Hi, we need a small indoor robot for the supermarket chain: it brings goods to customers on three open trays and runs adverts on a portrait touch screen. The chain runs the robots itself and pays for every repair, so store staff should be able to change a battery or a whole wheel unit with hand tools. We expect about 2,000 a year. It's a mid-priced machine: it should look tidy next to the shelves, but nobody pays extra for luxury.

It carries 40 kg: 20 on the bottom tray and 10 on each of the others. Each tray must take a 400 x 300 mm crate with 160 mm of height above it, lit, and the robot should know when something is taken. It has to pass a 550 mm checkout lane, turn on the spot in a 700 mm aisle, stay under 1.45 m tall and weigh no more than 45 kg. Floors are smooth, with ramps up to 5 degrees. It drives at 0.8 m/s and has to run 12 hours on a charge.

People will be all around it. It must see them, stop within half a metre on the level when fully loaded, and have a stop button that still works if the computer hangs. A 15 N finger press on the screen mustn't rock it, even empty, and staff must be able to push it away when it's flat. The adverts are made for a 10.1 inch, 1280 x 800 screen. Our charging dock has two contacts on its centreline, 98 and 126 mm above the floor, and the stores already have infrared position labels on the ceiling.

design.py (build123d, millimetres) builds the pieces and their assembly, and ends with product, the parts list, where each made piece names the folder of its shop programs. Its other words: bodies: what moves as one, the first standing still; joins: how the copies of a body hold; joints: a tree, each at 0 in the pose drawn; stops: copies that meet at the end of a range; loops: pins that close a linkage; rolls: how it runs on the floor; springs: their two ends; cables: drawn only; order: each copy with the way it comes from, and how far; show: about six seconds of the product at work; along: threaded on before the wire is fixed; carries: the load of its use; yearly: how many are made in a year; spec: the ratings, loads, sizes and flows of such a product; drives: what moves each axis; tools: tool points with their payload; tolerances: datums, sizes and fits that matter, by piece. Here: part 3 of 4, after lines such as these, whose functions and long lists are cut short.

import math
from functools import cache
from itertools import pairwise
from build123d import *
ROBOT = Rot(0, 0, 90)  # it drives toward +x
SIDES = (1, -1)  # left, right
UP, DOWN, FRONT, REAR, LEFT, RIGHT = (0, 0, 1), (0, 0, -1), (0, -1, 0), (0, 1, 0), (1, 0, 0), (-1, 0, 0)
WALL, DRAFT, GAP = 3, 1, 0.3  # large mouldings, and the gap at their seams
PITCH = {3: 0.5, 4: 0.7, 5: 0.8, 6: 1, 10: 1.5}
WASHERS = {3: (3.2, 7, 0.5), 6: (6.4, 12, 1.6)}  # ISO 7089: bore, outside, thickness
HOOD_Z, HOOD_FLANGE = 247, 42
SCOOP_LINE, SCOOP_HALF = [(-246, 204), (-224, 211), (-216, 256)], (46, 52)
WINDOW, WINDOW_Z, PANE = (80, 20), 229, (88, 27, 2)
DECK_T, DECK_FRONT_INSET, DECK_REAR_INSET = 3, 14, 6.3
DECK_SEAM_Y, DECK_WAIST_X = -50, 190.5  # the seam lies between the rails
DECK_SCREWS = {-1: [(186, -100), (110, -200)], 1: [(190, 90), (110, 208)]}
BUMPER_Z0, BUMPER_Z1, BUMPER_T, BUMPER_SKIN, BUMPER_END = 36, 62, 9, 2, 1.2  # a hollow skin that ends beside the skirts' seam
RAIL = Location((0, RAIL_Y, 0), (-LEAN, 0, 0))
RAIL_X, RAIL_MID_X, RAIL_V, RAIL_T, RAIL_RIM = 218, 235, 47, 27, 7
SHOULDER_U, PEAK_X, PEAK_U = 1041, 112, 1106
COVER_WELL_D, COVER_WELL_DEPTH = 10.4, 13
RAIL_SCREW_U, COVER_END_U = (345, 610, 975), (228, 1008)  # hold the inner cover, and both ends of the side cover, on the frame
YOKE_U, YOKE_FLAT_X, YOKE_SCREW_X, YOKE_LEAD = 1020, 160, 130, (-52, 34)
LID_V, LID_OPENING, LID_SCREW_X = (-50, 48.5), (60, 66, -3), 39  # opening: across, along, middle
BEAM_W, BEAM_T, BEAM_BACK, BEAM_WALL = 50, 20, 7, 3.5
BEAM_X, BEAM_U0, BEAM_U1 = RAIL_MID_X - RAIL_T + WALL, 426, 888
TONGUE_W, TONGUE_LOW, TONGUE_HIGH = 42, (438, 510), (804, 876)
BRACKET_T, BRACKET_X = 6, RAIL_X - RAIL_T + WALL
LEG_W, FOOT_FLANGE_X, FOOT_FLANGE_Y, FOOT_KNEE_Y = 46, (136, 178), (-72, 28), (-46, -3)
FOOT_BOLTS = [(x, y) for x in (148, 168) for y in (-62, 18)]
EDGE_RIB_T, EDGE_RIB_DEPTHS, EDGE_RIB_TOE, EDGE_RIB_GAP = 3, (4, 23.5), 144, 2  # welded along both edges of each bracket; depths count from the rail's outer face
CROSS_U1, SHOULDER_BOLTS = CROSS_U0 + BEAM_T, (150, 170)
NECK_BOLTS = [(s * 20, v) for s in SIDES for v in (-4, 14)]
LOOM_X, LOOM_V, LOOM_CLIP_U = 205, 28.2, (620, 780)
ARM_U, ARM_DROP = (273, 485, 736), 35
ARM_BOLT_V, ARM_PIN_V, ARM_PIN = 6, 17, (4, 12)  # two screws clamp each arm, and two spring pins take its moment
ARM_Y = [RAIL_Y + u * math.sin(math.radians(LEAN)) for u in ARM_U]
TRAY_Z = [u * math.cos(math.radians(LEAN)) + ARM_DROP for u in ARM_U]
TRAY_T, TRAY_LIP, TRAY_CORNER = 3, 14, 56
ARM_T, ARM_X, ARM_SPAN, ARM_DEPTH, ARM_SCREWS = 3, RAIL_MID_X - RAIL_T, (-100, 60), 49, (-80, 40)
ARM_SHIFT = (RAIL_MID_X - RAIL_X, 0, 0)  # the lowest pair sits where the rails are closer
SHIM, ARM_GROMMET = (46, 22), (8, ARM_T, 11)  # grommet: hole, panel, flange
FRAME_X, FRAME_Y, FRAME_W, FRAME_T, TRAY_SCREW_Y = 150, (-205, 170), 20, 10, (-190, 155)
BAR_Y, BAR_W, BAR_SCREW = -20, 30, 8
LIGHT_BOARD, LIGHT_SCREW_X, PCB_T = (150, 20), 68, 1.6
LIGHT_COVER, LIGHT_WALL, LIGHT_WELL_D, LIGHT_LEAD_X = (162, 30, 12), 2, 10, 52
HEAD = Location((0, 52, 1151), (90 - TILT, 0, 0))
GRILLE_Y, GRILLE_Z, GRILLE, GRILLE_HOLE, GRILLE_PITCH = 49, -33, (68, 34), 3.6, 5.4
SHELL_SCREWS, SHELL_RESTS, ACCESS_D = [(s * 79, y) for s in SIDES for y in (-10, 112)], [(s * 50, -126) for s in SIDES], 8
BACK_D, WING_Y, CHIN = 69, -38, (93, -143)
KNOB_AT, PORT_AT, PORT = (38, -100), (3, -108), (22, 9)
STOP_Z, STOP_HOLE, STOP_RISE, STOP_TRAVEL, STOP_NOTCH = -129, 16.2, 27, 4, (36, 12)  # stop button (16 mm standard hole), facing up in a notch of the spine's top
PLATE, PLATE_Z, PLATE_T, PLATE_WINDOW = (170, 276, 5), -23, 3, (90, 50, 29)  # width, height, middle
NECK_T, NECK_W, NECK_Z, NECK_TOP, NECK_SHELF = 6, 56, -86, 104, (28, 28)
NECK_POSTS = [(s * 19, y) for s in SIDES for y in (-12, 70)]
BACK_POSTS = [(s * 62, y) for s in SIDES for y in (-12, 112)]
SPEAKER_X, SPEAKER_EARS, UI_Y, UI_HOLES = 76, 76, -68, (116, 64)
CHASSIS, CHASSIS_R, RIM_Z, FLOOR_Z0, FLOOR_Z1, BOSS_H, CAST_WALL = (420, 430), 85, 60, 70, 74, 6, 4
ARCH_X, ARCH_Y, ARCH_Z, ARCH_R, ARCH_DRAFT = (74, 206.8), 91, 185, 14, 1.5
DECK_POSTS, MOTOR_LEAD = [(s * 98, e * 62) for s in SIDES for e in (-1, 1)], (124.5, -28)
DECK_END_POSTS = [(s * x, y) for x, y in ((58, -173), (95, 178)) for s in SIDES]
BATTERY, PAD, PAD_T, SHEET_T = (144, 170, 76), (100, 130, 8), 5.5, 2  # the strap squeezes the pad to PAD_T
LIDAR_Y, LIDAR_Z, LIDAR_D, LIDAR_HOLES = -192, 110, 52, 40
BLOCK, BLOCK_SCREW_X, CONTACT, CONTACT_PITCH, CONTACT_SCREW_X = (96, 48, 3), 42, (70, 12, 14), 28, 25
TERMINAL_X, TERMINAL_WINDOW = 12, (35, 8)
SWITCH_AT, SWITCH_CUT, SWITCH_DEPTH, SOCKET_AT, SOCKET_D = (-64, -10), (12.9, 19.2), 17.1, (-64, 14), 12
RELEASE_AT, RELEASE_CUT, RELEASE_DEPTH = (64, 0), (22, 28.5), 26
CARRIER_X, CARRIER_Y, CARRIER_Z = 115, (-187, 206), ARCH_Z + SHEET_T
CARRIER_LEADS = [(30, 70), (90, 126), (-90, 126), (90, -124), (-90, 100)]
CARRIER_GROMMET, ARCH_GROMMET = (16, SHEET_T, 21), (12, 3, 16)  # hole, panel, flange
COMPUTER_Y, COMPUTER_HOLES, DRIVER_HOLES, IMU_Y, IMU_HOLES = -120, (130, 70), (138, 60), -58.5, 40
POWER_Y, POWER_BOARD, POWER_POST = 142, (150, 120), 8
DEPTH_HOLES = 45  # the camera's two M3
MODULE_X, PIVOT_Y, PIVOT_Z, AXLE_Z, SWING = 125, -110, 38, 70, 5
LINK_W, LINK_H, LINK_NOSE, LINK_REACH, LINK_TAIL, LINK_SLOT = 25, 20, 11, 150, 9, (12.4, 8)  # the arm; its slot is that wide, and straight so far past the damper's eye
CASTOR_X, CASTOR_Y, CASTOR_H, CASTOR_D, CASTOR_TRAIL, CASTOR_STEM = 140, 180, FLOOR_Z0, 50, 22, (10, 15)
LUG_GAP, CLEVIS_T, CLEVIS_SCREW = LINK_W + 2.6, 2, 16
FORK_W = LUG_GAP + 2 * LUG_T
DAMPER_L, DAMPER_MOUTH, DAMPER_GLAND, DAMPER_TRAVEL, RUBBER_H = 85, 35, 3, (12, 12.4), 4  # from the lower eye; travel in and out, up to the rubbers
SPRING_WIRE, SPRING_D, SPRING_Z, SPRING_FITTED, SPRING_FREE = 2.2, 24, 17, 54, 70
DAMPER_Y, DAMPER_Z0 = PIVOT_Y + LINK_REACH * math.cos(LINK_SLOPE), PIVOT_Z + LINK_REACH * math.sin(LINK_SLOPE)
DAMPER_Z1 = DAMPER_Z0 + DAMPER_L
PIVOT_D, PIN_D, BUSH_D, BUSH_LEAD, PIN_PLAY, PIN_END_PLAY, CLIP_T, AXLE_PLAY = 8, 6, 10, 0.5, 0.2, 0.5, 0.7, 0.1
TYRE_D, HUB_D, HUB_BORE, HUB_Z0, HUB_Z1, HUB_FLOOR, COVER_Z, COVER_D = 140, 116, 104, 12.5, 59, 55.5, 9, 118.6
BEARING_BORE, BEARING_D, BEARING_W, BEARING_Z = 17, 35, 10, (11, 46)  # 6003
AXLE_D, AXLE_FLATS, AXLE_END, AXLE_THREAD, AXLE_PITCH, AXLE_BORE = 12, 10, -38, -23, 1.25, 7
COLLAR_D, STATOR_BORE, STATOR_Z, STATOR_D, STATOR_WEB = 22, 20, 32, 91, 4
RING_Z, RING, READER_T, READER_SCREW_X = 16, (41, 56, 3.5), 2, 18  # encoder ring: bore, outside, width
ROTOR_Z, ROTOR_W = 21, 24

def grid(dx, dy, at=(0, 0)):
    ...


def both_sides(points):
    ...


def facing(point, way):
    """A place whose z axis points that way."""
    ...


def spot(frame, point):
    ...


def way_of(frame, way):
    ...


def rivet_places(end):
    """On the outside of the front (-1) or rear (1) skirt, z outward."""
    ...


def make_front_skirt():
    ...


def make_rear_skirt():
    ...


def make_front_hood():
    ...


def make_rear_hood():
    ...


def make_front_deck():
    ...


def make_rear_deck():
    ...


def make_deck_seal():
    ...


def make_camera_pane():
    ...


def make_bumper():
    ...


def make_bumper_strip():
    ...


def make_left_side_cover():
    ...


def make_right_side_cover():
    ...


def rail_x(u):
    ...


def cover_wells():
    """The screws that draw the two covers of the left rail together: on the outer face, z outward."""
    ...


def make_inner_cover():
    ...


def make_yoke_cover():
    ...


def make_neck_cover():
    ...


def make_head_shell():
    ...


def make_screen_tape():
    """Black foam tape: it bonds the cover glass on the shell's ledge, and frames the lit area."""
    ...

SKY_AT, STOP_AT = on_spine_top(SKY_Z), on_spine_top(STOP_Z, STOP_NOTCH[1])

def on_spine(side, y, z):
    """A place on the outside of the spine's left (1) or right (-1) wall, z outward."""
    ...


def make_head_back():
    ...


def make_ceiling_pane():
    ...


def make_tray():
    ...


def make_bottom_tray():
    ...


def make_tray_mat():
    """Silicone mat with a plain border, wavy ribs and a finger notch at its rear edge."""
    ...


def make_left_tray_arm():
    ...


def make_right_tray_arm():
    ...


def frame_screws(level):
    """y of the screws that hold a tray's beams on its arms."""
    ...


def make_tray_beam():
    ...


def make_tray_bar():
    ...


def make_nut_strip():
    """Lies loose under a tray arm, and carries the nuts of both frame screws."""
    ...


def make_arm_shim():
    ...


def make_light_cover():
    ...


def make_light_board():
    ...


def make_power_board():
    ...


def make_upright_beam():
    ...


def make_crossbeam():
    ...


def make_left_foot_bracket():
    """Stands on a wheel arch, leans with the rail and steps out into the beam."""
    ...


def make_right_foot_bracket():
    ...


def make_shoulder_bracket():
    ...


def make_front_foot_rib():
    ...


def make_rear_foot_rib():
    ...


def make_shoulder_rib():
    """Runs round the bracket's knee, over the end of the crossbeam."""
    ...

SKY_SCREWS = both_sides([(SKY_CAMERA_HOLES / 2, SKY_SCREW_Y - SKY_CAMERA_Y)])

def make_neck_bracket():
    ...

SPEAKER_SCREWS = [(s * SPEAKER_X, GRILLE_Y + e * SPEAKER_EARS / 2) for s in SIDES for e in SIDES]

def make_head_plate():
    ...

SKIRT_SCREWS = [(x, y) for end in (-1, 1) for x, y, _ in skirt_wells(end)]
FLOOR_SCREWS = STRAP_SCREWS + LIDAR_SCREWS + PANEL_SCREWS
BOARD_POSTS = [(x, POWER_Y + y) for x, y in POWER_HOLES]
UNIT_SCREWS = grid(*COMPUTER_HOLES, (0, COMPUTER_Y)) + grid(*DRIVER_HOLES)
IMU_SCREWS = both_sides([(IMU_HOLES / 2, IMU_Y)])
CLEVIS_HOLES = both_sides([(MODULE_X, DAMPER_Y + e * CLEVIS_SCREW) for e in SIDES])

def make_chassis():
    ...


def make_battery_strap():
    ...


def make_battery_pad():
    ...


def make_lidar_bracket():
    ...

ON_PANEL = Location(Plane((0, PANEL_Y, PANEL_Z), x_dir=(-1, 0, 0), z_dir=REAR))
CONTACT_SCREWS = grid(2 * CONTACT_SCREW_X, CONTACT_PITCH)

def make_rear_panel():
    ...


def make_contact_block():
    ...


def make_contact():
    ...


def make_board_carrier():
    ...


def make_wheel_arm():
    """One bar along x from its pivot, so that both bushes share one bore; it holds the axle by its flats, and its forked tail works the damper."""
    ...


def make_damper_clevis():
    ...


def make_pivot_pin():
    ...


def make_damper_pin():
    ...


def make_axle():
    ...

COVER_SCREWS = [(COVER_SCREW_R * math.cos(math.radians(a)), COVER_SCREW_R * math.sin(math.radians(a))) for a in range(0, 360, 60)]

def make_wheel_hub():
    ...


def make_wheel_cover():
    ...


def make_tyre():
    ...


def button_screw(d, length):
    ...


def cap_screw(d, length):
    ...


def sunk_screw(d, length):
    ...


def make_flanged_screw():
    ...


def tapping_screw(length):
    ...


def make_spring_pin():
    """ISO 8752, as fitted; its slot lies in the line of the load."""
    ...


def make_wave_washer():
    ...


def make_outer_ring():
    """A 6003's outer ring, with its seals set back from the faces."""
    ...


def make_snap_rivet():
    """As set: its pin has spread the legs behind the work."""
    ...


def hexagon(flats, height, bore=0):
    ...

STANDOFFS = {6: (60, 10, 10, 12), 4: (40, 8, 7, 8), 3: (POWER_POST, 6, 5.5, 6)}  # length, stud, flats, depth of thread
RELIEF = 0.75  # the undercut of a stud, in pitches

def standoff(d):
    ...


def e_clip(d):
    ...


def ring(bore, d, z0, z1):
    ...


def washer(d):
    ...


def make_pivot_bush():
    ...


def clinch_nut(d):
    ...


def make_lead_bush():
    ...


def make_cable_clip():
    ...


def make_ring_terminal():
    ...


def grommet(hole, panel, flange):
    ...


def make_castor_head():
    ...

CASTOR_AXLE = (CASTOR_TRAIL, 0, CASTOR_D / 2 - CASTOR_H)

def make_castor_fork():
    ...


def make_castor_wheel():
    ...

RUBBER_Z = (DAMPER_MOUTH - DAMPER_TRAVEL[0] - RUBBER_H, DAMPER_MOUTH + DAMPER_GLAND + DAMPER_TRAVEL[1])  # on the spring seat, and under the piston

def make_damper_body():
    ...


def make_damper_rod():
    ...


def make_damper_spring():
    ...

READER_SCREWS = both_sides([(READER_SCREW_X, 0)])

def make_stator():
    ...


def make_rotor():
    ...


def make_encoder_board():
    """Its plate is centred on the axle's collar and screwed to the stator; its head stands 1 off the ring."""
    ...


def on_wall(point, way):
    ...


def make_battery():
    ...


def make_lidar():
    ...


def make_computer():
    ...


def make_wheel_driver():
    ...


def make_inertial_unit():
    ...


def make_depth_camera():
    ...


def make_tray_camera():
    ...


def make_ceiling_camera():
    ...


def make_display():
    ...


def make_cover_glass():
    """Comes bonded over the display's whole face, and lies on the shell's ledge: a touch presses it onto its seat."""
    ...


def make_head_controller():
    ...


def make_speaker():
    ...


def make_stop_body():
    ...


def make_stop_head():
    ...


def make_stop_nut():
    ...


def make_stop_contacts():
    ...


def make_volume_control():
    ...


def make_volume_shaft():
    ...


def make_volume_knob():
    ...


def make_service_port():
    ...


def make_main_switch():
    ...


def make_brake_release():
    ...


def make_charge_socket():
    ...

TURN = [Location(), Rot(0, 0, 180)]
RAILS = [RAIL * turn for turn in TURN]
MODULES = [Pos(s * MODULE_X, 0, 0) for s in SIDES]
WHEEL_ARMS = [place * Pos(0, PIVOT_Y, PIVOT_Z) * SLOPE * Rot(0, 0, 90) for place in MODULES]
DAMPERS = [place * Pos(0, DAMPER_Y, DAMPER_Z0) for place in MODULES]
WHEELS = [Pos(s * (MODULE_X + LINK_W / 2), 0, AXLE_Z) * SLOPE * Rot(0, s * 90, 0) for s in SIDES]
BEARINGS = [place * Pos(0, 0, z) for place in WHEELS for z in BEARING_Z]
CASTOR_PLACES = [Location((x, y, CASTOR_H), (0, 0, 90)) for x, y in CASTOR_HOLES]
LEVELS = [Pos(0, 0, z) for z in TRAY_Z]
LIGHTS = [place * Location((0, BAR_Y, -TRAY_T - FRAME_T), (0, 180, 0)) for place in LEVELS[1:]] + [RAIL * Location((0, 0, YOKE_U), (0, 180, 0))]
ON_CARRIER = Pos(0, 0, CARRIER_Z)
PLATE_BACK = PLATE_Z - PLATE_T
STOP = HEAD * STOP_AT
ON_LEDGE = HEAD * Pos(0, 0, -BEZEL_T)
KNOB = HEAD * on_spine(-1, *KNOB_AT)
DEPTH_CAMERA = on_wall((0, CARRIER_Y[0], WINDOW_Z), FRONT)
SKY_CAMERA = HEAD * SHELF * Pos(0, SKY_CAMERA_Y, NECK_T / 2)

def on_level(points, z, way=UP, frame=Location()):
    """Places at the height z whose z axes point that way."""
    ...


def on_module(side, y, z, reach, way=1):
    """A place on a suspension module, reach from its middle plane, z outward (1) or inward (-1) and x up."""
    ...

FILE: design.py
def pins(y, z, reach, way=1):
    return [on_module(s, y, z, reach, way) for s in SIDES]


def on_arms(v):
    """Places on the inner faces of the tray arms, at v before and behind the middle of the rail."""
    return [p for u in ARM_U for p in inside_rails(rail_x(u) - RAIL_T - ARM_T, both_sides([(v, u)]))]


def under_frames(z, way):
    """Places of the screws between the tray frames and their arms."""
    return [p for k, level in enumerate(LEVELS) for p in on_level(both_sides([(FRAME_X, y) for y in frame_screws(k)]), z, way, level)]


def inside_rails(x, points):
    """Places on the inner faces of both rails, z inward."""
    return [rail * facing((x, v, u), (-1, 0, 0)) for rail in RAILS for v, u in points]


def arm_places(side):
    return [Pos(-side * shift, y, z) for shift, y, z in zip(ARM_SHIFT, ARM_Y, TRAY_Z)]


def pane_place():
    """Behind the sloping face of the scoop."""
    (y0, z0), (y1, z1) = SCOOP_LINE[1:]
    way = Vector(0, z1 - z0, y0 - y1).normalized()
    return on_wall(Vector(0, y0 + (y1 - y0) * (WINDOW_Z - z0) / (z1 - z0), WINDOW_Z) + way * WALL, way)


CONTACTS = [ON_PANEL * Pos(0, e * CONTACT_PITCH / 2, BLOCK[2]) for e in SIDES]
TERMINALS = [place * Location((TERMINAL_X, 0, -WASHERS[3][2]), (0, 180, 0)) for place in CONTACTS]
CLIP_SEAT = PIN_END_PLAY + CLIP_T + 0.05
DAMPER_EYES = [(DAMPER_Y, DAMPER_Z0), (DAMPER_Y, DAMPER_Z1)]
UNDER_ARMS = -TRAY_T - FRAME_T - ARM_T
FOOT_RIB_V, SHOULDER_RIB_V = (LEG_W + EDGE_RIB_T) / 2, (TONGUE_W + EDGE_RIB_T) / 2

if __name__ == "__main__":
    m3x6, m3x8, m3x10, m4x8, m5x10, m6x12 = (button_screw(*size) for size in ((3, 6), (3, 8), (3, 10), (4, 8), (5, 10), (6, 12)))
    tapping = tapping_screw(9.5)

    def copies_of(piece, places):
        return [ROBOT * place * piece for place in places]

    assembly = Compound(children=[
        ROBOT * make_chassis(),  # Chassis-1
        *copies_of(make_castor_head(), CASTOR_PLACES),  # Castor head
        *copies_of(make_castor_fork(), CASTOR_PLACES),  # Castor fork
        *copies_of(make_castor_wheel(), CASTOR_PLACES),  # Castor wheel
        *copies_of(make_axle(), WHEELS),  # Axle
        *copies_of(make_stator(), WHEELS),  # Wheel stator
        *copies_of(make_encoder_board(), WHEELS),  # Encoder reader
        *copies_of(m3x6, [p for wheel in WHEELS for p in on_level(READER_SCREWS, STATOR_Z - READER_T, DOWN, wheel)]),  # Reader screw, nylon patch
        *copies_of(make_wheel_hub(), WHEELS),  # Wheel hub
        *copies_of(make_rotor(), WHEELS),  # Wheel rotor
        *copies_of(make_tyre(), WHEELS),  # Tyre
        *copies_of(make_wheel_cover(), WHEELS),  # Wheel cover
        *copies_of(ring(*RING[:2], RING_Z, RING_Z + RING[2]), WHEELS),  # Encoder ring
        *copies_of(ring(BEARING_BORE, 22.8, 0, BEARING_W), BEARINGS),  # Bearing inner ring
        *copies_of(make_outer_ring(), BEARINGS),  # Bearing outer ring
        *copies_of(make_wave_washer(), [place * Pos(0, 0, BEARING_W) for place in BEARINGS[::2]]),  # Wave washer
        *copies_of(sunk_screw(3, 10), [p for wheel in WHEELS for p in on_level(COVER_SCREWS, COVER_Z, DOWN, wheel)]),  # Wheel screw, thread lock
        *copies_of(make_wheel_arm(), WHEEL_ARMS),  # Wheel arm
        *copies_of(make_pivot_bush(), [on_module(s, PIVOT_Y, PIVOT_Z, LINK_W / 2, way) for s in SIDES for way in SIDES]),  # Pivot bush
        *copies_of(hexagon(18, 10.8, AXLE_D), pins(0, AXLE_Z, LINK_W / 2, -1)),  # Axle nut, thread lock
        *copies_of(make_lead_bush(), [place * Pos(0, 0, AXLE_END) for place in WHEELS]),  # Lead bush
        *copies_of(make_pivot_pin(), pins(PIVOT_Y, PIVOT_Z, FORK_W / 2)),  # Pivot pin
        *copies_of(e_clip(PIVOT_D), pins(PIVOT_Y, PIVOT_Z, -FORK_W / 2 - CLIP_SEAT)),  # Pivot clip
        *copies_of(make_damper_body(), DAMPERS),  # Damper body
        *copies_of(make_damper_rod(), DAMPERS),  # Damper rod
        *copies_of(ring(6, 11.5, 0, RUBBER_H), [place * Pos(0, 0, z) for place in DAMPERS for z in RUBBER_Z]),  # Damper rubber
        *copies_of(make_damper_spring(), [place * Pos(0, 0, SPRING_Z) for place in DAMPERS]),  # Damper spring
        *copies_of(make_damper_clevis(), [place * Pos(0, DAMPER_Y) for place in MODULES]),  # Damper clevis
        *copies_of(make_damper_pin(), [p for eye in DAMPER_EYES for p in pins(*eye, LINK_W / 2, -1)]),  # Damper pin
        *copies_of(e_clip(PIN_D), [p for eye in DAMPER_EYES for p in pins(*eye, -LINK_W / 2 - CLIP_SEAT, -1)]),  # Damper clip
        *copies_of(clinch_nut(5), on_level(CLEVIS_HOLES, ARCH_Z - CAST_WALL - CLEVIS_T, DOWN)),  # Clevis nut
        *copies_of(m5x10, on_level(CLEVIS_HOLES, ARCH_Z)),  # Suspension screw, thread lock
        *copies_of(grommet(*ARCH_GROMMET), on_level(both_sides([MOTOR_LEAD]), ARCH_Z - CAST_WALL + ARCH_GROMMET[1])),  # Arch grommet
        ROBOT * Pos(0, 0, FLOOR_Z1) * make_battery_pad(),  # Battery pad-1
        ROBOT * Pos(0, 0, FLOOR_Z1 + PAD_T) * make_battery(),  # Battery-1
        ROBOT * make_battery_strap(),  # Battery strap-1
        ROBOT * make_lidar_bracket(),  # Lidar bracket-1
        ROBOT * Pos(0, LIDAR_Y, LIDAR_Z) * make_lidar(),  # Lidar scanner-1
        *copies_of(m3x6, on_level(grid(LIDAR_HOLES, LIDAR_HOLES, (0, LIDAR_Y)), LIDAR_Z - SHEET_T, DOWN)),  # Lidar screw
        ROBOT * make_rear_panel(),  # Rear panel-1
        *copies_of(clinch_nut(3), on_level(both_sides([(BLOCK_SCREW_X, 0)]), -SHEET_T, DOWN, ON_PANEL)),  # Panel nut
        ROBOT * ON_PANEL * Pos(*SWITCH_AT) * make_main_switch(),  # Main switch-1
        ROBOT * ON_PANEL * Pos(*RELEASE_AT) * make_brake_release(),  # Brake release-1
        ROBOT * ON_PANEL * Pos(*SOCKET_AT) * make_charge_socket(),  # Charge socket-1
        ROBOT * ON_PANEL * Pos(*SOCKET_AT, -SHEET_T - 4.3) * hexagon(14, 4.3, SOCKET_D),  # Charge socket nut-1
        *copies_of(m4x8, on_level(FLOOR_SCREWS, FLOOR_Z1 + SHEET_T)),  # Floor screw
        ROBOT * make_front_skirt(),  # Front skirt-1
        ROBOT * make_rear_skirt(),  # Rear skirt-1
        *copies_of(make_flanged_screw(), on_level(SKIRT_SCREWS, FLOOR_Z1 + BOSS_H + WALL)),  # Skirt screw
        ROBOT * ON_PANEL * make_contact_block(),  # Contact block-1
        *copies_of(make_contact(), CONTACTS),  # Charge contact
        *copies_of(washer(3), [place * Pos(0, 0, -WASHERS[3][2]) for place in TERMINALS]),  # Terminal washer
        *copies_of(make_ring_terminal(), TERMINALS),  # Ring terminal
        *copies_of(m3x6, [place * Pos(0, 0, 0.8) for place in TERMINALS]),  # Terminal screw
        *copies_of(m4x8, on_level(CONTACT_SCREWS, 0, DOWN, ON_PANEL)),  # Contact screw
        *copies_of(m3x8, on_level(both_sides([(BLOCK_SCREW_X, 0)]), BLOCK[2], UP, ON_PANEL)),  # Block screw
        *copies_of(make_bumper_strip(), TURN),  # Bumper switch strip
        *copies_of(make_bumper(), TURN),  # Bumper
        *copies_of(make_snap_rivet(), [place * facing((0, 0, -WALL - BUMPER_SKIN), DOWN) for end in (-1, 1) for place in rivet_places(end)]),  # Bumper rivet
        ROBOT * make_left_foot_bracket(),  # Left foot bracket-1
        ROBOT * make_right_foot_bracket(),  # Right foot bracket-1
        *copies_of(make_front_foot_rib(), [rail * Pos(0, -s * FOOT_RIB_V) for rail, s in zip(RAILS, SIDES)]),  # Front foot rib
        *copies_of(make_rear_foot_rib(), [rail * Pos(0, s * FOOT_RIB_V) for rail, s in zip(RAILS, SIDES)]),  # Rear foot rib
        *copies_of(cap_screw(6, 16), on_level(both_sides(FOOT_BOLTS), ARCH_Z + BRACKET_T)),  # Foot screw, thread lock
        ROBOT * ON_CARRIER * make_board_carrier(),  # Board carrier-1
        *copies_of(clinch_nut(3), on_level(BOARD_POSTS + IMU_SCREWS, ARCH_Z, DOWN)),  # Board nut
        *copies_of(clinch_nut(4), on_level(UNIT_SCREWS, ARCH_Z, DOWN)),  # Unit nut
        *copies_of(clinch_nut(6), on_level(DECK_END_POSTS, ARCH_Z, DOWN)),  # Deck nut
        *copies_of(grommet(*CARRIER_GROMMET), on_level(CARRIER_LEADS, CARRIER_Z)),  # Carrier grommet
        *copies_of(standoff(6), on_level(DECK_POSTS + DECK_END_POSTS, CARRIER_Z)),  # Deck standoff
        ROBOT * ON_CARRIER * Pos(0, COMPUTER_Y) * make_computer(),  # Navigation computer-1
        ROBOT * ON_CARRIER * make_wheel_driver(),  # Wheel driver-1
        *copies_of(m4x8, on_level(UNIT_SCREWS, CARRIER_Z + SHEET_T)),  # Unit screw, thread lock
        ROBOT * ON_CARRIER * Pos(0, IMU_Y) * make_inertial_unit(),  # Inertial unit-1
        *copies_of(m3x6, on_level(IMU_SCREWS, CARRIER_Z + SHEET_T)),  # Inertial screw
        ROBOT * DEPTH_CAMERA * make_depth_camera(),  # Depth camera-1
        *copies_of(m3x6, on_level(both_sides([(DEPTH_HOLES / 2, 0)]), -SHEET_T, DOWN, DEPTH_CAMERA)),  # Depth camera screw
        *copies_of(standoff(3), on_level(BOARD_POSTS, CARRIER_Z)),  # Board standoff
        ROBOT * ON_CARRIER * Pos(0, POWER_Y, POWER_POST) * make_power_board(),  # Power board-1
        *copies_of(m3x6, on_level(BOARD_POSTS, CARRIER_Z + POWER_POST + PCB_T)),  # Board screw
        *copies_of(make_upright_beam(), RAILS),  # Upright beam
        *copies_of(make_cable_clip(), [rail * on_wall((LOOM_X + RAIL_MID_X - RAIL_X, e * BEAM_W / 2, u), (0, e, 0)) for rail, s in zip(RAILS, SIDES) for e in (s, -s) for u in LOOM_CLIP_U]),  # Cable clip
        *copies_of(make_shoulder_bracket(), RAILS),  # Shoulder bracket
        *copies_of(make_shoulder_rib(), [rail * Pos(0, e * s * SHOULDER_RIB_V) for rail, s in zip(RAILS, SIDES) for e in (-1, 1)]),  # Shoulder rib
        ROBOT * RAIL * make_crossbeam(),  # Crossbeam-1
        *copies_of(sunk_screw(6, 14), inside_rails(BEAM_X, [(0, u) for u in TONGUE_LOW]) + inside_rails(BEAM_X, [(0, u) for u in TONGUE_HIGH])),  # Beam screw, thread lock
        *copies_of(m6x12, on_level(both_sides([(x, 0) for x in SHOULDER_BOLTS]), CROSS_U1 + BRACKET_T, UP, RAIL)),  # Shoulder screw, thread lock
        ROBOT * RAIL * make_yoke_cover(),  # Yoke cover-1
        *copies_of(m3x8, on_level(both_sides([(YOKE_SCREW_X, 0)]), YOKE_U, DOWN, RAIL)),  # Yoke screw
        ROBOT * make_front_hood(),  # Front hood-1
        ROBOT * pane_place() * make_camera_pane(),  # Camera window-1

        ROBOT * make_rear_hood(),  # Rear hood-1
        ROBOT * Pos(0, 0, HOOD_Z) * make_front_deck(),  # Front deck-1
        ROBOT * Pos(0, 0, HOOD_Z) * make_rear_deck(),  # Rear deck-1
        ROBOT * Pos(0, DECK_SEAM_Y, HOOD_Z + DECK_T / 2) * make_deck_seal(),  # Deck seal-1
        *copies_of(washer(6), on_level(DECK_POSTS + DECK_END_POSTS, HOOD_Z + DECK_T)),  # Deck washer
        *copies_of(m6x12, on_level(DECK_POSTS + DECK_END_POSTS, HOOD_Z + DECK_T + WASHERS[6][2])),  # Deck screw
        *copies_of(tapping, on_level(both_sides(DECK_SCREWS[-1]) + both_sides(DECK_SCREWS[1]), HOOD_Z + DECK_T)),  # Hood screw
        *copies_of(make_inner_cover(), RAILS),  # Inner cover
        *copies_of(m4x8, [rail * facing((rail_x(u) - RAIL_T, 0, u), RIGHT) for rail in RAILS for u in RAIL_SCREW_U]),  # Rail screw
        ROBOT * RAIL * make_left_side_cover(),  # Left side cover-1
        ROBOT * RAIL * make_right_side_cover(),  # Right side cover-1
        *copies_of(tapping_screw(13), inside_rails(BRACKET_X, [(0, u) for u in COVER_END_U])),  # Cover end screw
        *copies_of(tapping, [rail * well * facing((0, 0, -COVER_WELL_DEPTH - 2.5), DOWN) for rail in RAILS for well in cover_wells()]),  # Cover screw
        ROBOT * HEAD * make_neck_bracket(),  # Neck bracket-1
        ROBOT * SKY_CAMERA * make_ceiling_camera(),  # Ceiling camera-1
        *copies_of(m3x10, on_level(SKY_SCREWS, -NECK_T, DOWN, SKY_CAMERA)),  # Ceiling camera screw
        *copies_of(m6x12, on_level(NECK_BOLTS, CROSS_U1 + NECK_T, UP, RAIL)),  # Neck screw, thread lock
        *copies_of(standoff(6), on_level(both_sides([(LID_SCREW_X, 0)]), CROSS_U1, UP, RAIL)),  # Neck cover standoff
        ROBOT * RAIL * make_neck_cover(),  # Neck cover-1
        *copies_of(washer(6), on_level(both_sides([(LID_SCREW_X, 0)]), PEAK_U, UP, RAIL)),  # Neck cover washer
        *copies_of(m6x12, on_level(both_sides([(LID_SCREW_X, 0)]), PEAK_U + WASHERS[6][2], UP, RAIL)),  # Neck cover screw
        ROBOT * HEAD * make_head_back(),  # Head back-1
        ROBOT * HEAD * SKY_AT * Pos(0, 0, -WALL - PANE[2]) * make_ceiling_pane(),  # Ceiling window-1
        ROBOT * HEAD * on_spine(1, *PORT_AT) * make_service_port(),  # Service port-1
        ROBOT * KNOB * make_volume_control(),  # Volume control-1
        ROBOT * KNOB * make_volume_shaft(),  # Volume shaft-1
        ROBOT * KNOB * hexagon(10, 2, 7),  # Volume nut-1
        ROBOT * KNOB * make_volume_knob(),  # Volume knob-1
        ROBOT * STOP * make_stop_body(),  # Stop button body-1
        ROBOT * STOP * make_stop_head(),  # Stop button head-1
        ROBOT * STOP * Pos(0, 0, 2 - WALL) * make_stop_nut(),  # Stop button nut-1
        ROBOT * STOP * make_stop_contacts(),  # Stop button contacts-1
        *copies_of(standoff(6), on_level(NECK_POSTS, NECK_Z, UP, HEAD)),  # Head standoff
        ROBOT * HEAD * Pos(0, 0, PLATE_Z) * make_head_plate(),  # Head plate-1
        *copies_of(clinch_nut(4), on_level(BACK_POSTS, PLATE_Z, UP, HEAD)),  # Head plate nut
        *copies_of(m6x12, on_level(NECK_POSTS, PLATE_Z, UP, HEAD)),  # Head plate screw
        ROBOT * HEAD * Location((0, UI_Y, PLATE_BACK), (0, 180, 0)) * make_head_controller(),  # Head controller-1
        *copies_of(m3x10, on_level(grid(*UI_HOLES, (0, UI_Y)), PLATE_BACK - 4 - PCB_T, DOWN, HEAD)),  # Controller screw
        *copies_of(make_speaker(), [HEAD * Location((s * SPEAKER_X, GRILLE_Y, PLATE_BACK), (180, 0, 90 - s * 90)) for s in SIDES]),  # Speaker
        *copies_of(m3x6, on_level(SPEAKER_SCREWS, PLATE_BACK - SHEET_T, DOWN, HEAD)),  # Speaker screw
        *copies_of(standoff(4), on_level(BACK_POSTS, PLATE_BACK, DOWN, HEAD)),  # Back standoff
        *copies_of(m4x8, on_level(BACK_POSTS, -BACK_D, DOWN, HEAD)),  # Back screw
        ROBOT * HEAD * make_head_shell(),  # Head shell-1
        *copies_of(tapping, on_level(SHELL_SCREWS, PLATE_BACK, DOWN, HEAD)),  # Shell screw
        ROBOT * ON_LEDGE * make_screen_tape(),  # Screen tape-1
        ROBOT * ON_LEDGE * make_display(),  # Touch display-1
        ROBOT * ON_LEDGE * make_cover_glass(),  # Cover glass-1
        *copies_of(make_arm_shim(), [rail * on_wall((rail_x(u) - RAIL_T, 0, u), (1, 0, 0)) for u in ARM_U for rail in RAILS]),  # Arm shim
        *copies_of(make_left_tray_arm(), arm_places(1)),  # Left tray arm
        *copies_of(make_right_tray_arm(), arm_places(-1)),  # Right tray arm
        *copies_of(make_spring_pin(), [Location(Plane(p.position, x_dir=way_of(RAIL, REAR), z_dir=way_of(p, UP))) for p in on_arms(ARM_PIN_V)]),  # Arm pin
        *copies_of(m6x12, on_arms(ARM_BOLT_V)),  # Arm screw, nylon patch
        *copies_of(make_nut_strip(), [level * Pos(s * FRAME_X, y, UNDER_ARMS) for level, y in zip(LEVELS, ARM_Y) for s in SIDES]),  # Nut strip
        *copies_of(clinch_nut(5), under_frames(UNDER_ARMS - SHEET_T, DOWN)),  # Frame nut
        *copies_of(grommet(*ARM_GROMMET), [RAIL * facing((ARM_T - ARM_X, -LOOM_V, u), LEFT) for u in ARM_U[1:]]),  # Arm grommet
        *copies_of(make_tray_beam(), [level * Pos(s * FRAME_X, 0, -TRAY_T) for level in LEVELS for s in SIDES]),  # Tray beam
        *copies_of(make_tray_bar(), [level * Pos(0, BAR_Y, -TRAY_T) for level in LEVELS]),  # Tray bar
        *copies_of(cap_screw(4, 30), [level * facing((s * (FRAME_X + FRAME_W / 2), BAR_Y + e * BAR_SCREW, -TRAY_T - FRAME_T / 2), (s, 0, 0)) for level in LEVELS for s in SIDES for e in SIDES]),  # Bar screw
        *copies_of(sunk_screw(5, 20), under_frames(-TRAY_T, UP)),  # Frame screw, thread lock
        *copies_of(make_light_board(), LIGHTS),  # Light board
        *copies_of(make_tray_camera(), [p * Pos(0, 0, PCB_T) for p in LIGHTS]),  # Tray camera
        *copies_of(make_light_cover(), LIGHTS),  # Light cover
        *copies_of(m3x10, [p for light in LIGHTS for p in on_level(both_sides([(LIGHT_SCREW_X, 0)]), PCB_T + LIGHT_WALL, UP, light)]),  # Light screw
        ROBOT * LEVELS[0] * make_bottom_tray(),  # Bottom tray-1
        *copies_of(make_tray(), LEVELS[1:]),  # Tray
        *copies_of(sunk_screw(3, 10), [p for level in LEVELS for p in on_level(both_sides([(FRAME_X, y) for y in TRAY_SCREW_Y]), 0, UP, level)]),  # Tray screw
        *copies_of(make_tray_mat(), LEVELS[1:]),  # Tray mat
    ])


# The product


def made(name, material, finish, **more):
    return {name: {"folder": name.lower().replace(" ", "_"), "material": material, "finish": finish, **more}}


def unit(bought, finish, grams, material="ABS", **more):
    return {"bought": bought, "material": material, "finish": finish, "grams": grams, **more}


def thread(male, d, pitch, z0, z1, at=(0, 0)):
    return {"male": male, "d": d, "pitch": pitch, "from": [*at, z0], "to": [*at, z1]}


def tapped(points, depth, z=0):
    return [thread(False, 3, PITCH[3], z, z + depth, p) for p in points]


def bought_standoff(d, grams):
    length, stud, flats, depth = STANDOFFS[d]
    threads = [thread(True, d, PITCH[d], -RELIEF * PITCH[d], -stud), thread(False, d, PITCH[d], length, length - depth)]
    return unit(f"male-female hexagon standoff M{d} x {length} + {stud}, {flats} across flats, brass", "brass", grams, "brass", threads=threads)


def some(name, *numbers):
    return [f"{name}-{n}" for n in numbers]


def first(name, count, start=0):
    return some(name, *range(start + 1, start + count + 1))


def at(point, frame=Location()):
    return list(spot(ROBOT * frame, point))


def toward(way, frame=Location()):
    return list(way_of(ROBOT * frame, way))


def put(copies, way=None, travel=30, frame=Location(), **more):
    step = {"put": [copies] if isinstance(copies, str) else copies, **more}
    return {**step, "from": toward(way, frame), "travel": travel} if way else step


def group(name, *steps):
    return {"group": name, "steps": list(steps)}


DARK, WHITE, BLACK, RED, ZINC = "#46484b plastic", "#efefec plastic", "#18191b plastic", "#e0332f", "zinc steel"
WHITE_PAINT = "#efefec paint"
STEEL, S355, SHEET_ALU, PROFILE, A380 = "mild steel S235", "structural steel S355", "aluminium 5052-H32", "aluminium 6063-T6", "aluminium A380"
CASTOR = "swivel castor, stem or bolt hole 50 x 18, M10 x 15, 40 kg"
MOTOR = "frameless outer-rotor hub motor 104 x 24, 24 V 100 W, 4 N m, Hall sensors"
ENCODER = "magnetic encoder ring and reader 56, 4096 steps"
DAMPER = f"coil-over oil damper with end rubbers, {DAMPER_L} between the eyes, stroke 24, spring {SPRING_WIRE} x {SPRING_D}, free length {SPRING_FREE}, 3 N/mm"
TOUCH_SCREEN = "10.1 inch touch display 1280 x 800 with bonded cover glass, 12 V 3 W"
STOP_BUTTON = "emergency stop button 16 mm, 30 mm head, twist release, 2 NC"
VOLUME = "rotary potentiometer 16 mm, 10k, knurled shaft, friction torque 15 N mm, with nut"
CHARGE_SOCKET = "DC barrel socket, panel 5.5 x 2.5, M12, 30 V 5 A"

SCREWS = {
    "ISO7380 M6x12": ["Deck", "Neck cover", "Head plate"],
    "ISO7380 M4x8": ["Floor", "Contact", "Back", "Rail"],
    "ISO7380 M3x10": ["Ceiling camera", "Controller", "Light"],
    "ISO7380 M3x8": ["Block", "Yoke"],
    "ISO7380 M3x6": ["Lidar", "Terminal", "Inertial", "Depth camera", "Board", "Speaker"],
    "ISO4762 M4x30": ["Bar"],
    "ISO10642 M3x10": ["Tray"],
    "TAPPING 2.9x9.5": ["Hood", "Cover", "Shell"],
    "TAPPING 2.9x13": ["Cover end"],
}
LOCKED_SCREWS = {  # they turn or shake, and clamp only metal
    "ISO7380 M6x12": ["Shoulder", "Neck"],
    "ISO7380 M5x10": ["Suspension"],
    "ISO7380 M4x8": ["Unit"],
    "ISO4762 M6x16": ["Foot"],
    "ISO10642 M6x14": ["Beam"],
    "ISO10642 M5x20": ["Frame"],
    "ISO10642 M3x10": ["Wheel"],
}
PATCHED_SCREWS = {"Arm": "ISO7380 M6x12", "Reader": "ISO7380 M3x6"}  # next to ABS, which liquid thread lock would crack
TRAY_ARMS = [f"{hand} tray arm-{n}" for n in (1, 2, 3) for hand in ("Left", "Right")]
CLINCH_NUTS = {  # thread, count, and the sheets that share them
    "Clevis nut": (5, 4, some("Damper clevis", 1, 2)), "Panel nut": (3, 2, ["Rear panel-1"]), "Head plate nut": (4, 4, ["Head plate-1"]),
    "Board nut": (3, 8, ["Board carrier-1"]), "Unit nut": (4, 8, ["Board carrier-1"]), "Deck nut": (6, 4, ["Board carrier-1"]),
    "Frame nut": (5, 12, first("Nut strip", 6)),
}

PIECES = {
    **made("Chassis", A380, "aluminium"),
    **made("Axle", "steel C45", "blackened steel", threads=[thread(True, AXLE_D, AXLE_PITCH, AXLE_END, AXLE_THREAD)]),
    **made("Wheel hub", A380, "aluminium"),
    **made("Wheel cover", A380, "aluminium"),
    **made("Tyre", "rubber NR", "black rubber"),
    **made("Wheel arm", "aluminium 6061-T6", "aluminium"),
    **made("Damper clevis", STEEL, ZINC),
    **made("Pivot pin", "stainless steel 303", "stainless steel"),
    **made("Damper pin", "stainless steel 303", "stainless steel"),
    **made("Battery pad", "foam", "black foam"),
    **made("Battery strap", STEEL, ZINC),
    **made("Lidar bracket", STEEL, "black paint"),
    **made("Rear panel", STEEL, "black paint"),
    **made("Contact block", "acetal (POM)", BLACK),
    **made("Charge contact", "brass C360", "nickel"),
    **made("Front skirt", "ABS", DARK),
    **made("Rear skirt", "ABS", DARK),
    **made("Bumper", "rubber EPDM", "#3c3e41 rubber"),
    **made("Left foot bracket", S355, ZINC),
    **made("Right foot bracket", S355, ZINC),
    **made("Front foot rib", S355, ZINC),
    **made("Rear foot rib", S355, ZINC),
    **made("Board carrier", STEEL, "black paint"),
    **made("Power board", "FR4", "green"),
    **made("Upright beam", PROFILE, "aluminium"),
    **made("Crossbeam", PROFILE, "aluminium"),
    **made("Shoulder bracket", S355, ZINC),
    **made("Shoulder rib", S355, ZINC),
    **made("Yoke cover", "ABS", "#36383b plastic"),
    **made("Front hood", "ABS", DARK),
    **made("Camera window", "acrylic", "#0b0d14 plastic"),  # both windows are black to the eye and clear to infrared
    **made("Rear hood", "ABS", WHITE),
    **made("Front deck", "ABS", "#26272a plastic"),
    **made("Rear deck", "ABS", "#26272a plastic"),
    **made("Deck seal", "rubber EPDM", "black rubber"),
    **made("Inner cover", "ABS", "#36383b plastic"),
    **made("Left side cover", "ABS", WHITE_PAINT),
    **made("Right side cover", "ABS", WHITE_PAINT),
    **made("Neck bracket", S355, ZINC),
    **made("Neck cover", "ABS", WHITE),
    **made("Head back", "ABS", WHITE),
    **made("Ceiling window", "acrylic", "#0b0d14 plastic"),
    **made("Head plate", SHEET_ALU, "aluminium"),
    **made("Head shell", "ABS", "#5a5b5d plastic"),
    **made("Screen tape", "foam", "#0b0d14 foam"),
    **made("Arm shim", STEEL, ZINC),
    **made("Left tray arm", STEEL, "black paint"),
    **made("Right tray arm", STEEL, "black paint"),
    **made("Nut strip", STEEL, "black paint"),
    **made("Tray beam", PROFILE, "black paint"),
    **made("Tray bar", PROFILE, "black paint"),
    **made("Light board", "FR4", "white"),
    **made("Light cover", "PC", "white plastic"),
    **made("Bottom tray", SHEET_ALU, RED + " paint"),
    **made("Tray", SHEET_ALU, RED + " paint"),
    **made("Tray mat", "silicone", RED + " rubber"),
    **{f"{use} screw": {"bought": size, "finish": "blackened steel"} for size, uses in SCREWS.items() for use in uses},
    **{f"{use} screw, thread lock": {"bought": size} for size, uses in LOCKED_SCREWS.items() for use in uses},
    **{f"{use} screw, nylon patch": {"bought": size} for use, size in PATCHED_SCREWS.items()},
    **{name: {"bought": f"CLINCH M{d}"} for name, (d, _, _) in CLINCH_NUTS.items()},
    "Bearing inner ring": {"bought": "BEARING 6003"},
    "Bearing outer ring": {"bought": "BEARING 6003"},
    "Terminal washer": {"bought": "ISO7089 M3", "finish": "brass"},
    "Wave washer": unit("wave spring washer 17 x 24 x 0.25, for 17 mm shaft, 30 N", "bright steel", 0.432, "spring steel", flexible=True),
    "Arm pin": unit("slotted spring pin ISO 8752 4 x 12, heavy duty, 11.24 kN", "blackened steel", 0.7, "spring steel"),
    "Skirt screw": unit("flanged button head screw ISO 7380-2 M4 x 8", "blackened steel", 1.5, "steel", threads=[thread(True, 4, PITCH[4], 0, -8)]),
    "Deck washer": {"bought": "NYLON M6", "finish": BLACK},
    "Neck cover washer": {"bought": "ISO7089 M6"},
    "Axle nut, thread lock": {"bought": "ISO4032 M12x1.25"},
    "Pivot clip": {"bought": "DIN6799 6"},
    "Damper clip": {"bought": "DIN6799 4"},
    "Pivot bush": unit("flanged composite bush 8 x 10 x 5.5, flange 15", "tin-plated steel", 2, "mild steel strip with sintered bronze and PTFE lining"),
    "Castor head": unit(CASTOR, ZINC, 37, ZINC, threads=[thread(True, CASTOR_STEM[0], PITCH[10], 0, CASTOR_STEM[1])]),
    "Castor fork": unit(CASTOR, ZINC, 57, ZINC),
    "Castor wheel": unit(CASTOR, "grey", 32, "rubber"),
    "Wheel stator": unit(MOTOR, "copper", 850, "steel", threads=tapped(READER_SCREWS, STATOR_WEB, STATOR_Z)),
    "Wheel rotor": unit(MOTOR, "steel", 360, "steel"),
    "Encoder reader": unit(ENCODER, "green plastic", 8),
    "Encoder ring": unit(ENCODER, "black", 18, "steel"),
    "Damper body": unit(DAMPER, "aluminium", 26, "aluminium"),
    "Damper rod": unit(DAMPER, "chrome", 36, "steel"),
    "Damper rubber": unit(DAMPER, "black rubber", 0.4, "rubber"),
    "Damper spring": unit(DAMPER, "black paint", 19, "spring steel"),
    "Arch grommet": unit("slit push-in rubber grommet for a 12 mm hole, 12 x 8, 3 mm panel", "black rubber", 0.8, "rubber"),
    "Carrier grommet": unit("slit push-in rubber grommet for a 16 mm hole, 16 x 12, 2 mm panel", "black rubber", 1.1, "rubber"),
    "Arm grommet": unit("slit push-in rubber grommet for an 8 mm hole, 8 x 4, 3 mm panel", "black rubber", 0.4, "rubber"),
    "Lead bush": unit("slit flanged rubber cable bush 6 x 7 x 5", "black rubber", 0.15, "rubber"),
    "Cable clip": unit("self-adhesive cable clip 13 x 12", "white plastic", 0.5, "PA6"),
    "Ring terminal": unit("crimp ring terminal M3, blue, 1.5-2.5 mm2", "tin", 0.7, "copper, tinned"),
    "Battery": unit("lithium-ion battery pack 25.9 V 20.8 Ah, 7S8P, with protection board, fuse, thermistor and data line", "blue plastic", 3400),
    "Lidar scanner": unit("time-of-flight lidar scanner, 204 degrees used, 20 m, 12 V 2 W", BLACK, 160, threads=tapped(grid(LIDAR_HOLES, LIDAR_HOLES), 6)),
    "Main switch": unit("snap-in rocker switch 19 x 13, 30 V DC 6 A", BLACK, 5, "PA6"),
    "Brake release": unit("snap-in rocker switch 31 x 25, cut-out 28.5 x 22, 2-pole, 16 A", BLACK, 14.5, "PA6"),
    "Charge socket": unit(CHARGE_SOCKET, BLACK, 3, "PA6", threads=[thread(True, SOCKET_D, 1, -14, 0)]),
    "Charge socket nut": unit(CHARGE_SOCKET, "nickel", 2, "brass", threads=[thread(False, SOCKET_D, 1, 0, 4.3)]),
    "Bumper switch strip": unit("safety switch edge 7 x 7, 850 long, trips at 1.5 mm, 3 mm over-travel", "black rubber", 30, "rubber"),
    "Bumper rivet": unit("nylon snap rivet 3 x 7.5, for a 3.1 hole and 4.6 to 5.5 of grip", BLACK, 0.1, "PA6"),
    "Deck standoff": bought_standoff(6, 44),
    "Neck cover standoff": bought_standoff(6, 44),
    "Head standoff": bought_standoff(6, 44),
    "Back standoff": bought_standoff(4, 14),
    "Board standoff": bought_standoff(3, 2),
    "Navigation computer": unit("fanless navigation computer with Wi-Fi, CAN and five analogue inputs, 12 V 10 W", "black paint", 480, "aluminium"),
    "Wheel driver": unit("two-channel hub motor servo driver, 24 V, 15 A each, CAN, stop input, two bumper inputs", "black paint", 420, "aluminium"),
    "Inertial unit": unit("inertial measurement unit, USB 5 V 0.2 W", "black paint", 30, "aluminium"),
    "Depth camera": unit("stereo depth camera, 120 degrees, USB 5 V 2 W", BLACK, 70, threads=tapped(both_sides([(DEPTH_HOLES / 2, 0)]), 6)),
    "Tray camera": unit("wide-angle camera module, USB 5 V 0.3 W", BLACK, 3),
    "Ceiling camera": unit("infrared label camera, 120 degrees, USB 5 V 1 W", BLACK, 25, threads=tapped(SKY_SCREWS, 8)),
    "Service port": unit("snap-in USB A panel socket", "#c9c9c6 plastic", 5),
    "Volume control": unit(VOLUME, "steel", 8, "steel", threads=[thread(True, 7, 0.75, -WALL, 5)]),
    "Volume nut": unit(VOLUME, "nickel", 1, "brass", threads=[thread(False, 7, 0.75, 0, 2)]),
    "Volume shaft": unit(VOLUME, "aluminium", 3, "aluminium"),
    "Volume knob": unit("push-on knob 28 x 27 for a knurled 6 mm shaft", BLACK, 12),
    "Stop button body": unit(STOP_BUTTON, BLACK, 5, "PA6", threads=[thread(True, 16, 1, -9.5, -0.5)]),
    "Stop button head": unit(STOP_BUTTON, "red plastic", 6, "PA6"),
    "Stop button nut": unit(STOP_BUTTON, "grey plastic", 1.5, "PA6", threads=[thread(False, 16, 1, -6, -2)]),
    "Stop button contacts": unit(STOP_BUTTON, "grey plastic", 5, "PA6"),
    "Head controller": unit("Android controller module with Wi-Fi, microphones and amplifier, on spacers, 12 V 4 W", "green plastic", 90, "FR4"),
    "Speaker": unit("box loudspeaker 64 x 26, 4 ohm 3 W", BLACK, 30),
    "Touch display": unit(TOUCH_SCREEN, "#1590d2 plastic", 280, "glass"),
    "Cover glass": unit(TOUCH_SCREEN, "clear", 130, "glass"),
}

BODIES, JOINTS, JOINS = {"frame": ["Chassis-1"]}, [], []
STOPS, LOOPS, SPRINGS, DRIVES, ORDER = [], [], [], [], [put("Chassis-1")]


def joint(name, kind, on, copies, point, axis, **more):
    BODIES[name] = copies
    JOINTS.append({"name": name, "type": kind, "on": on, "moves": name, "at": at(point), "axis": toward(axis), **more})


def drive_module(n, side, hand):
    """Bodies, joints and assembly of the left (1) or right (2) wheel with its arm and damper."""
    x, out, inward = side * MODULE_X, (side, 0, 0), (-side, 0, 0)
    arm, wheel, damper, rod = (f"{hand} {part}" for part in ("arm", "wheel", "damper", "damper rod"))
    pair, screws = (2 * n - 1, 2 * n), first("Wheel screw, thread lock", 6, 6 * n - 6)
    inner, outer, bushes, rubbers, readers = (some(name, *pair) for name in ("Bearing inner ring", "Bearing outer ring", "Pivot bush", "Damper rubber", "Reader screw, nylon patch"))
    low_pin, top_pin = ([f"Damper pin-{k}", f"Damper clip-{k}"] for k in (n, n + 2))

    def one(*names):
        return [f"{name}-{n}" for name in names]

    def pinned(pin_and_clip):
        return put(pin_and_clip[0], inward, 40), put(pin_and_clip[1], DOWN, 60)

    fixed = one("Wheel arm", "Axle", "Wheel stator", "Encoder reader", "Wave washer", "Axle nut, thread lock", "Lead bush")
    turning = one("Wheel hub", "Wheel rotor", "Tyre", "Wheel cover", "Encoder ring")
    # The floor sets the arm against its spring: at the ends of the range the wheel stands 9.5 above or below the castors
    joint(arm, "hinge", "frame", fixed + bushes + readers + inner + low_pin, (x, PIVOT_Y, PIVOT_Z), LEFT, range=[-SWING, SWING], holds_by="load")
    joint(wheel, "hinge", arm, turning + outer + screws, spot(WHEELS[n - 1], (0, 0, ROTOR_Z + ROTOR_W / 2)), LEFT)
    # The damper's eye has no stop of its own, and only follows the arm
    joint(damper, "hinge", "frame", one("Damper body", "Damper spring"), (x, DAMPER_Y, DAMPER_Z1), LEFT, range=[-4, 4])
    joint(rod, "slide", damper, one("Damper rod") + rubbers, spot(DAMPERS[n - 1], (0, 0, DAMPER_MOUTH)), UP, range=[-13, 13])
    LOOPS.append({"between": [rod, arm], "at": at((x, DAMPER_Y, DAMPER_Z0)), "axis": toward(LEFT)})
    STOPS.extend({"joint": arm, "at": s * SWING, "between": [rubber, *one("Damper body")]} for s, rubber in zip(SIDES, rubbers))
    SPRINGS.append({"copy": f"Damper spring-{n}", "from": [rod, at((0, 0, SPRING_Z), DAMPERS[n - 1])], "to": [damper, at((0, 0, SPRING_Z + SPRING_FITTED), DAMPERS[n - 1])]})
    DRIVES.append({"joint": wheel, "by": one("Wheel stator", "Wheel rotor"), "rated": 4, "peak": 12, "speed": 655})
    JOINS.extend([
        [*one("Wheel stator", "Axle"), "press"], [*one("Wheel rotor", "Wheel hub"), "glue"], [*one("Tyre", "Wheel hub"), "glue"],
        [*one("Encoder ring", "Wheel cover"), "glue"], [*one("Lead bush", "Axle"), "press"],
        [outer[0], *one("Wheel cover"), "press"], [outer[1], *one("Wheel hub"), "press"], *[[bush, *one("Wheel arm"), "press"] for bush in bushes],
    ])
    ORDER.extend([
        group(f"{hand} hub", put(one("Wheel hub")), put([inner[1], outer[1]], inward, 50), put(one("Wheel rotor"), inward, 40), put(one("Tyre"), out, 50)),
        group(f"{hand} cover", put(one("Wheel cover")), put([inner[0], outer[0]], out), put(one("Encoder ring"), out)),
        # Hub and cover slide onto the axle, in a jig that keeps the magnets off the teeth; no force goes through the balls
        group(
            f"{hand} motor", put(one("Axle")), put(one("Wheel stator"), out, 45), put(one("Encoder reader"), inward, 75), put(readers, inward, 75),
            put(one("Wave washer"), inward, 65), put(f"@{hand} hub", out, 50), put(f"@{hand} cover", inward, 65), put(screws, inward, 50),
        ),
        group(
            f"{hand} strut", put(one("Damper clevis")), put(some("Clevis nut", *pair), DOWN),
            put(one("Damper body", "Damper rod", "Damper spring") + rubbers, DOWN), *pinned(top_pin),
        ),
        group(
            f"{hand} module", put(one("Wheel arm")), put(bushes[0], out), put(bushes[1], inward), put(f"@{hand} strut", UP, 50), *pinned(low_pin),
            put(f"@{hand} motor", out, 50), put(one("Axle nut, thread lock"), inward), put(one("Lead bush"), inward),
        ),
        put(f"@{hand} module", DOWN, 160), put(one("Pivot pin"), out, 45), put(one("Pivot clip"), DOWN),
    ])


drive_module(1, 1, "left")
drive_module(2, -1, "right")
ORDER += [put(first("Suspension screw, thread lock", 4), UP), put(first("Arch grommet", 2), UP)]
for n, place in enumerate(CASTOR_PLACES, 1):  # their stems are screwed into the chassis with thread lock
    joint(f"castor {n} swivel", "hinge", "frame", [f"Castor fork-{n}"], place.position, UP)
    joint(f"castor {n} wheel", "hinge", f"castor {n} swivel", [f"Castor wheel-{n}"], spot(place, CASTOR_AXLE), LEFT)
    ORDER.append(put([f"Castor {part}-{n}" for part in ("head", "fork", "wheel")], DOWN, 80))

# The stop button latches when it is pressed, and is let go by a twist; only its stroke is given
joint("stop button", "slide", "frame", ["Stop button head-1"], spot(STOP, (0, 0, STOP_RISE)), way_of(STOP, DOWN), range=[0, STOP_TRAVEL])
joint("volume", "hinge", "frame", ["Volume shaft-1", "Volume knob-1"], KNOB.position, way_of(KNOB, UP), range=[-135, 135], holds_by=["Volume shaft-1", "Volume control-1"])

WELDMENTS = {
    **{f"{hand} foot bracket-1": [f"Front foot rib-{n}", f"Rear foot rib-{n}"] for n, hand in enumerate(("Left", "Right"), 1)},
    **{f"Shoulder bracket-{n}": first("Shoulder rib", 2, 2 * n - 2) for n in (1, 2)},
}
SKIRTS, RIVETS = ["Front skirt-1", "Rear skirt-1"], len(rivet_places(-1))
ARM_SEATS = ["Left foot bracket-1", "Right foot bracket-1"] + 2 * first("Upright beam", 2)

JOINS += [
    ["Main switch-1", "Rear panel-1", "snap"], ["Brake release-1", "Rear panel-1", "snap"], ["Service port-1", "Head back-1", "snap"],  # their latches aren't drawn
    ["Volume knob-1", "Volume shaft-1", "press"],  # it grips by the shaft's knurl, which isn't drawn
    ["Battery pad-1", "Chassis-1", "glue"], ["Camera window-1", "Front hood-1", "glue"], ["Ceiling window-1", "Head back-1", "glue"],
    ["Cover glass-1", "Screen tape-1", "glue"], ["Screen tape-1", "Head shell-1", "glue"],
    *[[rib, bracket, "weld"] for bracket, ribs in WELDMENTS.items() for rib in ribs],  # stitched MIG fillets, inside the channel
    *[[f"Arm pin-{k + 1}", held, "press"] for k in range(12) for held in (TRAY_ARMS[k // 2], ARM_SEATS[k // 2])],
    *[[f"Bumper-{n}", held, "glue"] for n, skirt in enumerate(SKIRTS, 1) for held in (skirt, f"Bumper switch strip-{n}")],  # primed, with cyanoacrylate for EPDM
    *[[f"Bumper rivet-{k + 1}", SKIRTS[k // RIVETS], "snap"] for k in range(2 * RIVETS)],
    *[[copy, "Chassis-1", "snap"] for copy in first("Arch grommet", 2)],
    *[[copy, "Board carrier-1", "snap"] for copy in first("Carrier grommet", len(CARRIER_LEADS))],
    *[[f"Arm grommet-{n}", f"Right tray arm-{n + 1}", "snap"] for n in (1, 2)],
    *[[f"Tray camera-{n}", f"Light board-{n}", "glue"] for n in (1, 2, 3)],
    *[[f"Cable clip-{k + 1}", f"Upright beam-{k // 4 + 1}", "glue"] for k in range(8)],
    # The nuts are clinched: the sheet flows into a groove of their shank
    *[[f"{name}-{k + 1}", sheets[k * len(sheets) // count], "press"] for name, (_, count, sheets) in CLINCH_NUTS.items() for k in range(count)],
    *[[f"Tray mat-{n}", f"Tray-{n}", "rests"] for n in (1, 2)],
]

ORDER += [
    put("Battery pad-1", UP, 120), put("Battery-1", UP, 120), put("Battery strap-1", UP, 120),
    group("lidar", put("Lidar bracket-1"), put("Lidar scanner-1", UP), put(first("Lidar screw", 4), DOWN, 50)),
    put("@lidar", UP, 60),
    group("panel", put("Rear panel-1"), put(first("Panel nut", 2), FRONT), put(["Main switch-1", "Brake release-1", "Charge socket-1"], REAR), put("Charge socket nut-1", FRONT, 40)),
    put("@panel", UP, 60), put(first("Floor screw", len(FLOOR_SCREWS)), UP, 120),
    group(
        "contacts", put("Contact block-1"), put(first("Charge contact", 2), REAR), put(first("Contact screw", 4), FRONT),
        *[put(first(name, 2), FRONT) for name in ("Terminal washer", "Ring terminal", "Terminal screw")],
    ),
    put("@contacts", REAR, 40), put(first("Block screw", 2), REAR, 40),
]
for n, (end, way) in enumerate((("Front", FRONT), ("Rear", REAR)), 1):  # the skirts go on while their wells are open from above
    ORDER += [
        group(f"{end} bumper", put(f"Bumper-{n}"), put(f"Bumper switch strip-{n}", -Vector(way), 260)),
        group(
            f"{end} skirt", put(f"{end} skirt-1"), put(f"@{end} bumper", DOWN, 45),
            *[put(f"Bumper rivet-{k}", DOWN, 20, place) for k, place in enumerate(rivet_places(way[1]), RIVETS * (n - 1) + 1)],
        ),
        put(f"@{end} skirt", way, 330), put(first("Skirt screw", 4, 4 * n - 4), UP, 100),
    ]
ORDER += [
    *[group(f"weldment {n}", put(bracket), put(ribs[0], FRONT, 70), put(ribs[1], REAR, 70)) for n, (bracket, ribs) in enumerate(WELDMENTS.items(), 1)],
    put("@weldment 1", UP, 40), put("@weldment 2", UP, 40), put(first("Foot screw, thread lock", 8), UP, 60),
    group(
        "carrier", put("Board carrier-1"), put(first("Board nut", 8) + first("Unit nut", 8) + first("Deck nut", 4), DOWN),
        put(first("Carrier grommet", len(CARRIER_LEADS)), UP), put("Depth camera-1", FRONT), put(first("Depth camera screw", 2), REAR),
        put(["Navigation computer-1", "Wheel driver-1", "Inertial unit-1"], UP, 60), put(first("Unit screw, thread lock", 8) + first("Inertial screw", 2), UP, 60),
        put(first("Board standoff", 6), UP), put("Power board-1", UP, 60), put(first("Board screw", 6), UP, 60),
    ),
    put("@carrier", UP, 60), put(first("Deck standoff", 8), UP, 70),
    put(first("Upright beam", 2), UP, 110, RAIL), put(first("Beam screw, thread lock", 2), RIGHT), put(first("Beam screw, thread lock", 2, 2), LEFT),
    put(some("Cable clip", 1, 2, 5, 6), REAR, 20, RAIL), put(some("Cable clip", 3, 4, 7, 8), FRONT, 20, RAIL),
    *[group(f"light {n}", put(f"Light board-{n}"), put(f"Tray camera-{n}", UP, 20, light), put(f"Light cover-{n}", UP, 20, light)) for n, light in enumerate(LIGHTS, 1)],
    group(
        "yoke", put("Crossbeam-1"), put("@weldment 3", LEFT, 70), put("@weldment 4", RIGHT, 70),
        put(first("Shoulder screw, thread lock", 4), UP, 30, RAIL), put(first("Neck cover standoff", 2), UP, 30, RAIL),
    ),
    put("@yoke", UP, 110, RAIL), put(first("Beam screw, thread lock", 2, 4), RIGHT), put(first("Beam screw, thread lock", 2, 6), LEFT),
    put("Left side cover-1", LEFT, 130), put("Right side cover-1", RIGHT, 130), put(first("Cover end screw", 2), RIGHT), put(first("Cover end screw", 2, 2), LEFT),
    put("Yoke cover-1", path=[toward((0, 0, -200), RAIL), toward((0, -120, 0), RAIL)]), put(first("Yoke screw", 2), DOWN, 40, RAIL),
    put("@light 3", DOWN, 40, RAIL), put(first("Light screw", 2, 4), DOWN, 40, RAIL),
    *[put(f"Inner cover-{n}", path=[toward((-60 * s, 0, 0)), toward((0, -460, 0))]) for n, s in enumerate(SIDES, 1)],
    put(first("Rail screw", 3) + first("Cover screw", 8), RIGHT, 40), put(first("Rail screw", 3, 3) + first("Cover screw", 8, 8), LEFT, 40),
    group("neck", put("Neck bracket-1"), put("Ceiling camera-1", UP), put(first("Ceiling camera screw", 2), DOWN)),
    put("@neck", UP, 80, RAIL), put(first("Neck screw, thread lock", 4), UP, 230, RAIL),
    put("Neck cover-1", UP, 180, RAIL), put(first("Neck cover washer", 2), UP, 180, RAIL), put(first("Neck cover screw", 2), UP, 180, RAIL),
    group(
        "head back", put("Head back-1"), put("Ceiling window-1", path=[toward((0, -5, 0), HEAD), toward((0, 0, 70), HEAD)]),
        put("Service port-1", UP, 30, HEAD * on_spine(1, *PORT_AT)),
        put(["Volume control-1", "Volume shaft-1"], path=[toward((0, 0, -30), KNOB), toward((0, 0, 60), HEAD)]),
        put("Volume nut-1", UP, 50, KNOB), put("Volume knob-1", UP, 50, KNOB), put(["Stop button body-1", "Stop button head-1"], UP, 50, STOP),
        *[put(f"Stop button {part}-1", path=[toward((0, 0, -15), STOP), toward((0, 0, 90), HEAD)]) for part in ("nut", "contacts")],
    ),
    put("@head back", REAR, 290, HEAD),
    put(first("Head standoff", 4), UP, 50, HEAD),
    group(
        "head plate", put("Head plate-1"), put(first("Head plate nut", 4), UP, 20, HEAD), put(["Head controller-1", *first("Speaker", 2), *first("Back standoff", 4)], DOWN, 50, HEAD),
        put(first("Controller screw", 4) + first("Speaker screw", 4), DOWN, 50, HEAD),
    ),
    put("@head plate", UP, 60, HEAD), put(first("Head plate screw", 4), UP, 30, HEAD), put(first("Back screw", 4), DOWN, 120, HEAD),
    group("display", put(["Touch display-1", "Cover glass-1"]), put("Screen tape-1", DOWN, 20, HEAD)),
    group("screen", put("Head shell-1"), put("@display", UP, 20, HEAD)),
    put("@screen", UP, 70, HEAD), put(first("Shell screw", 4), DOWN, 70, HEAD),
]
for n, (end, way) in enumerate((("Front", FRONT), ("Rear", REAR)), 1):  # the base opens again with only its tray off
    ORDER += [
        group(
            f"{end} cover", put(f"{end} hood-1"), *[put("Camera window-1", REAR, 60)] * (way == FRONT),
            put(f"{end} deck-1", UP), put(first("Hood screw", 4, 4 * n - 4), UP),
        ),
    ]
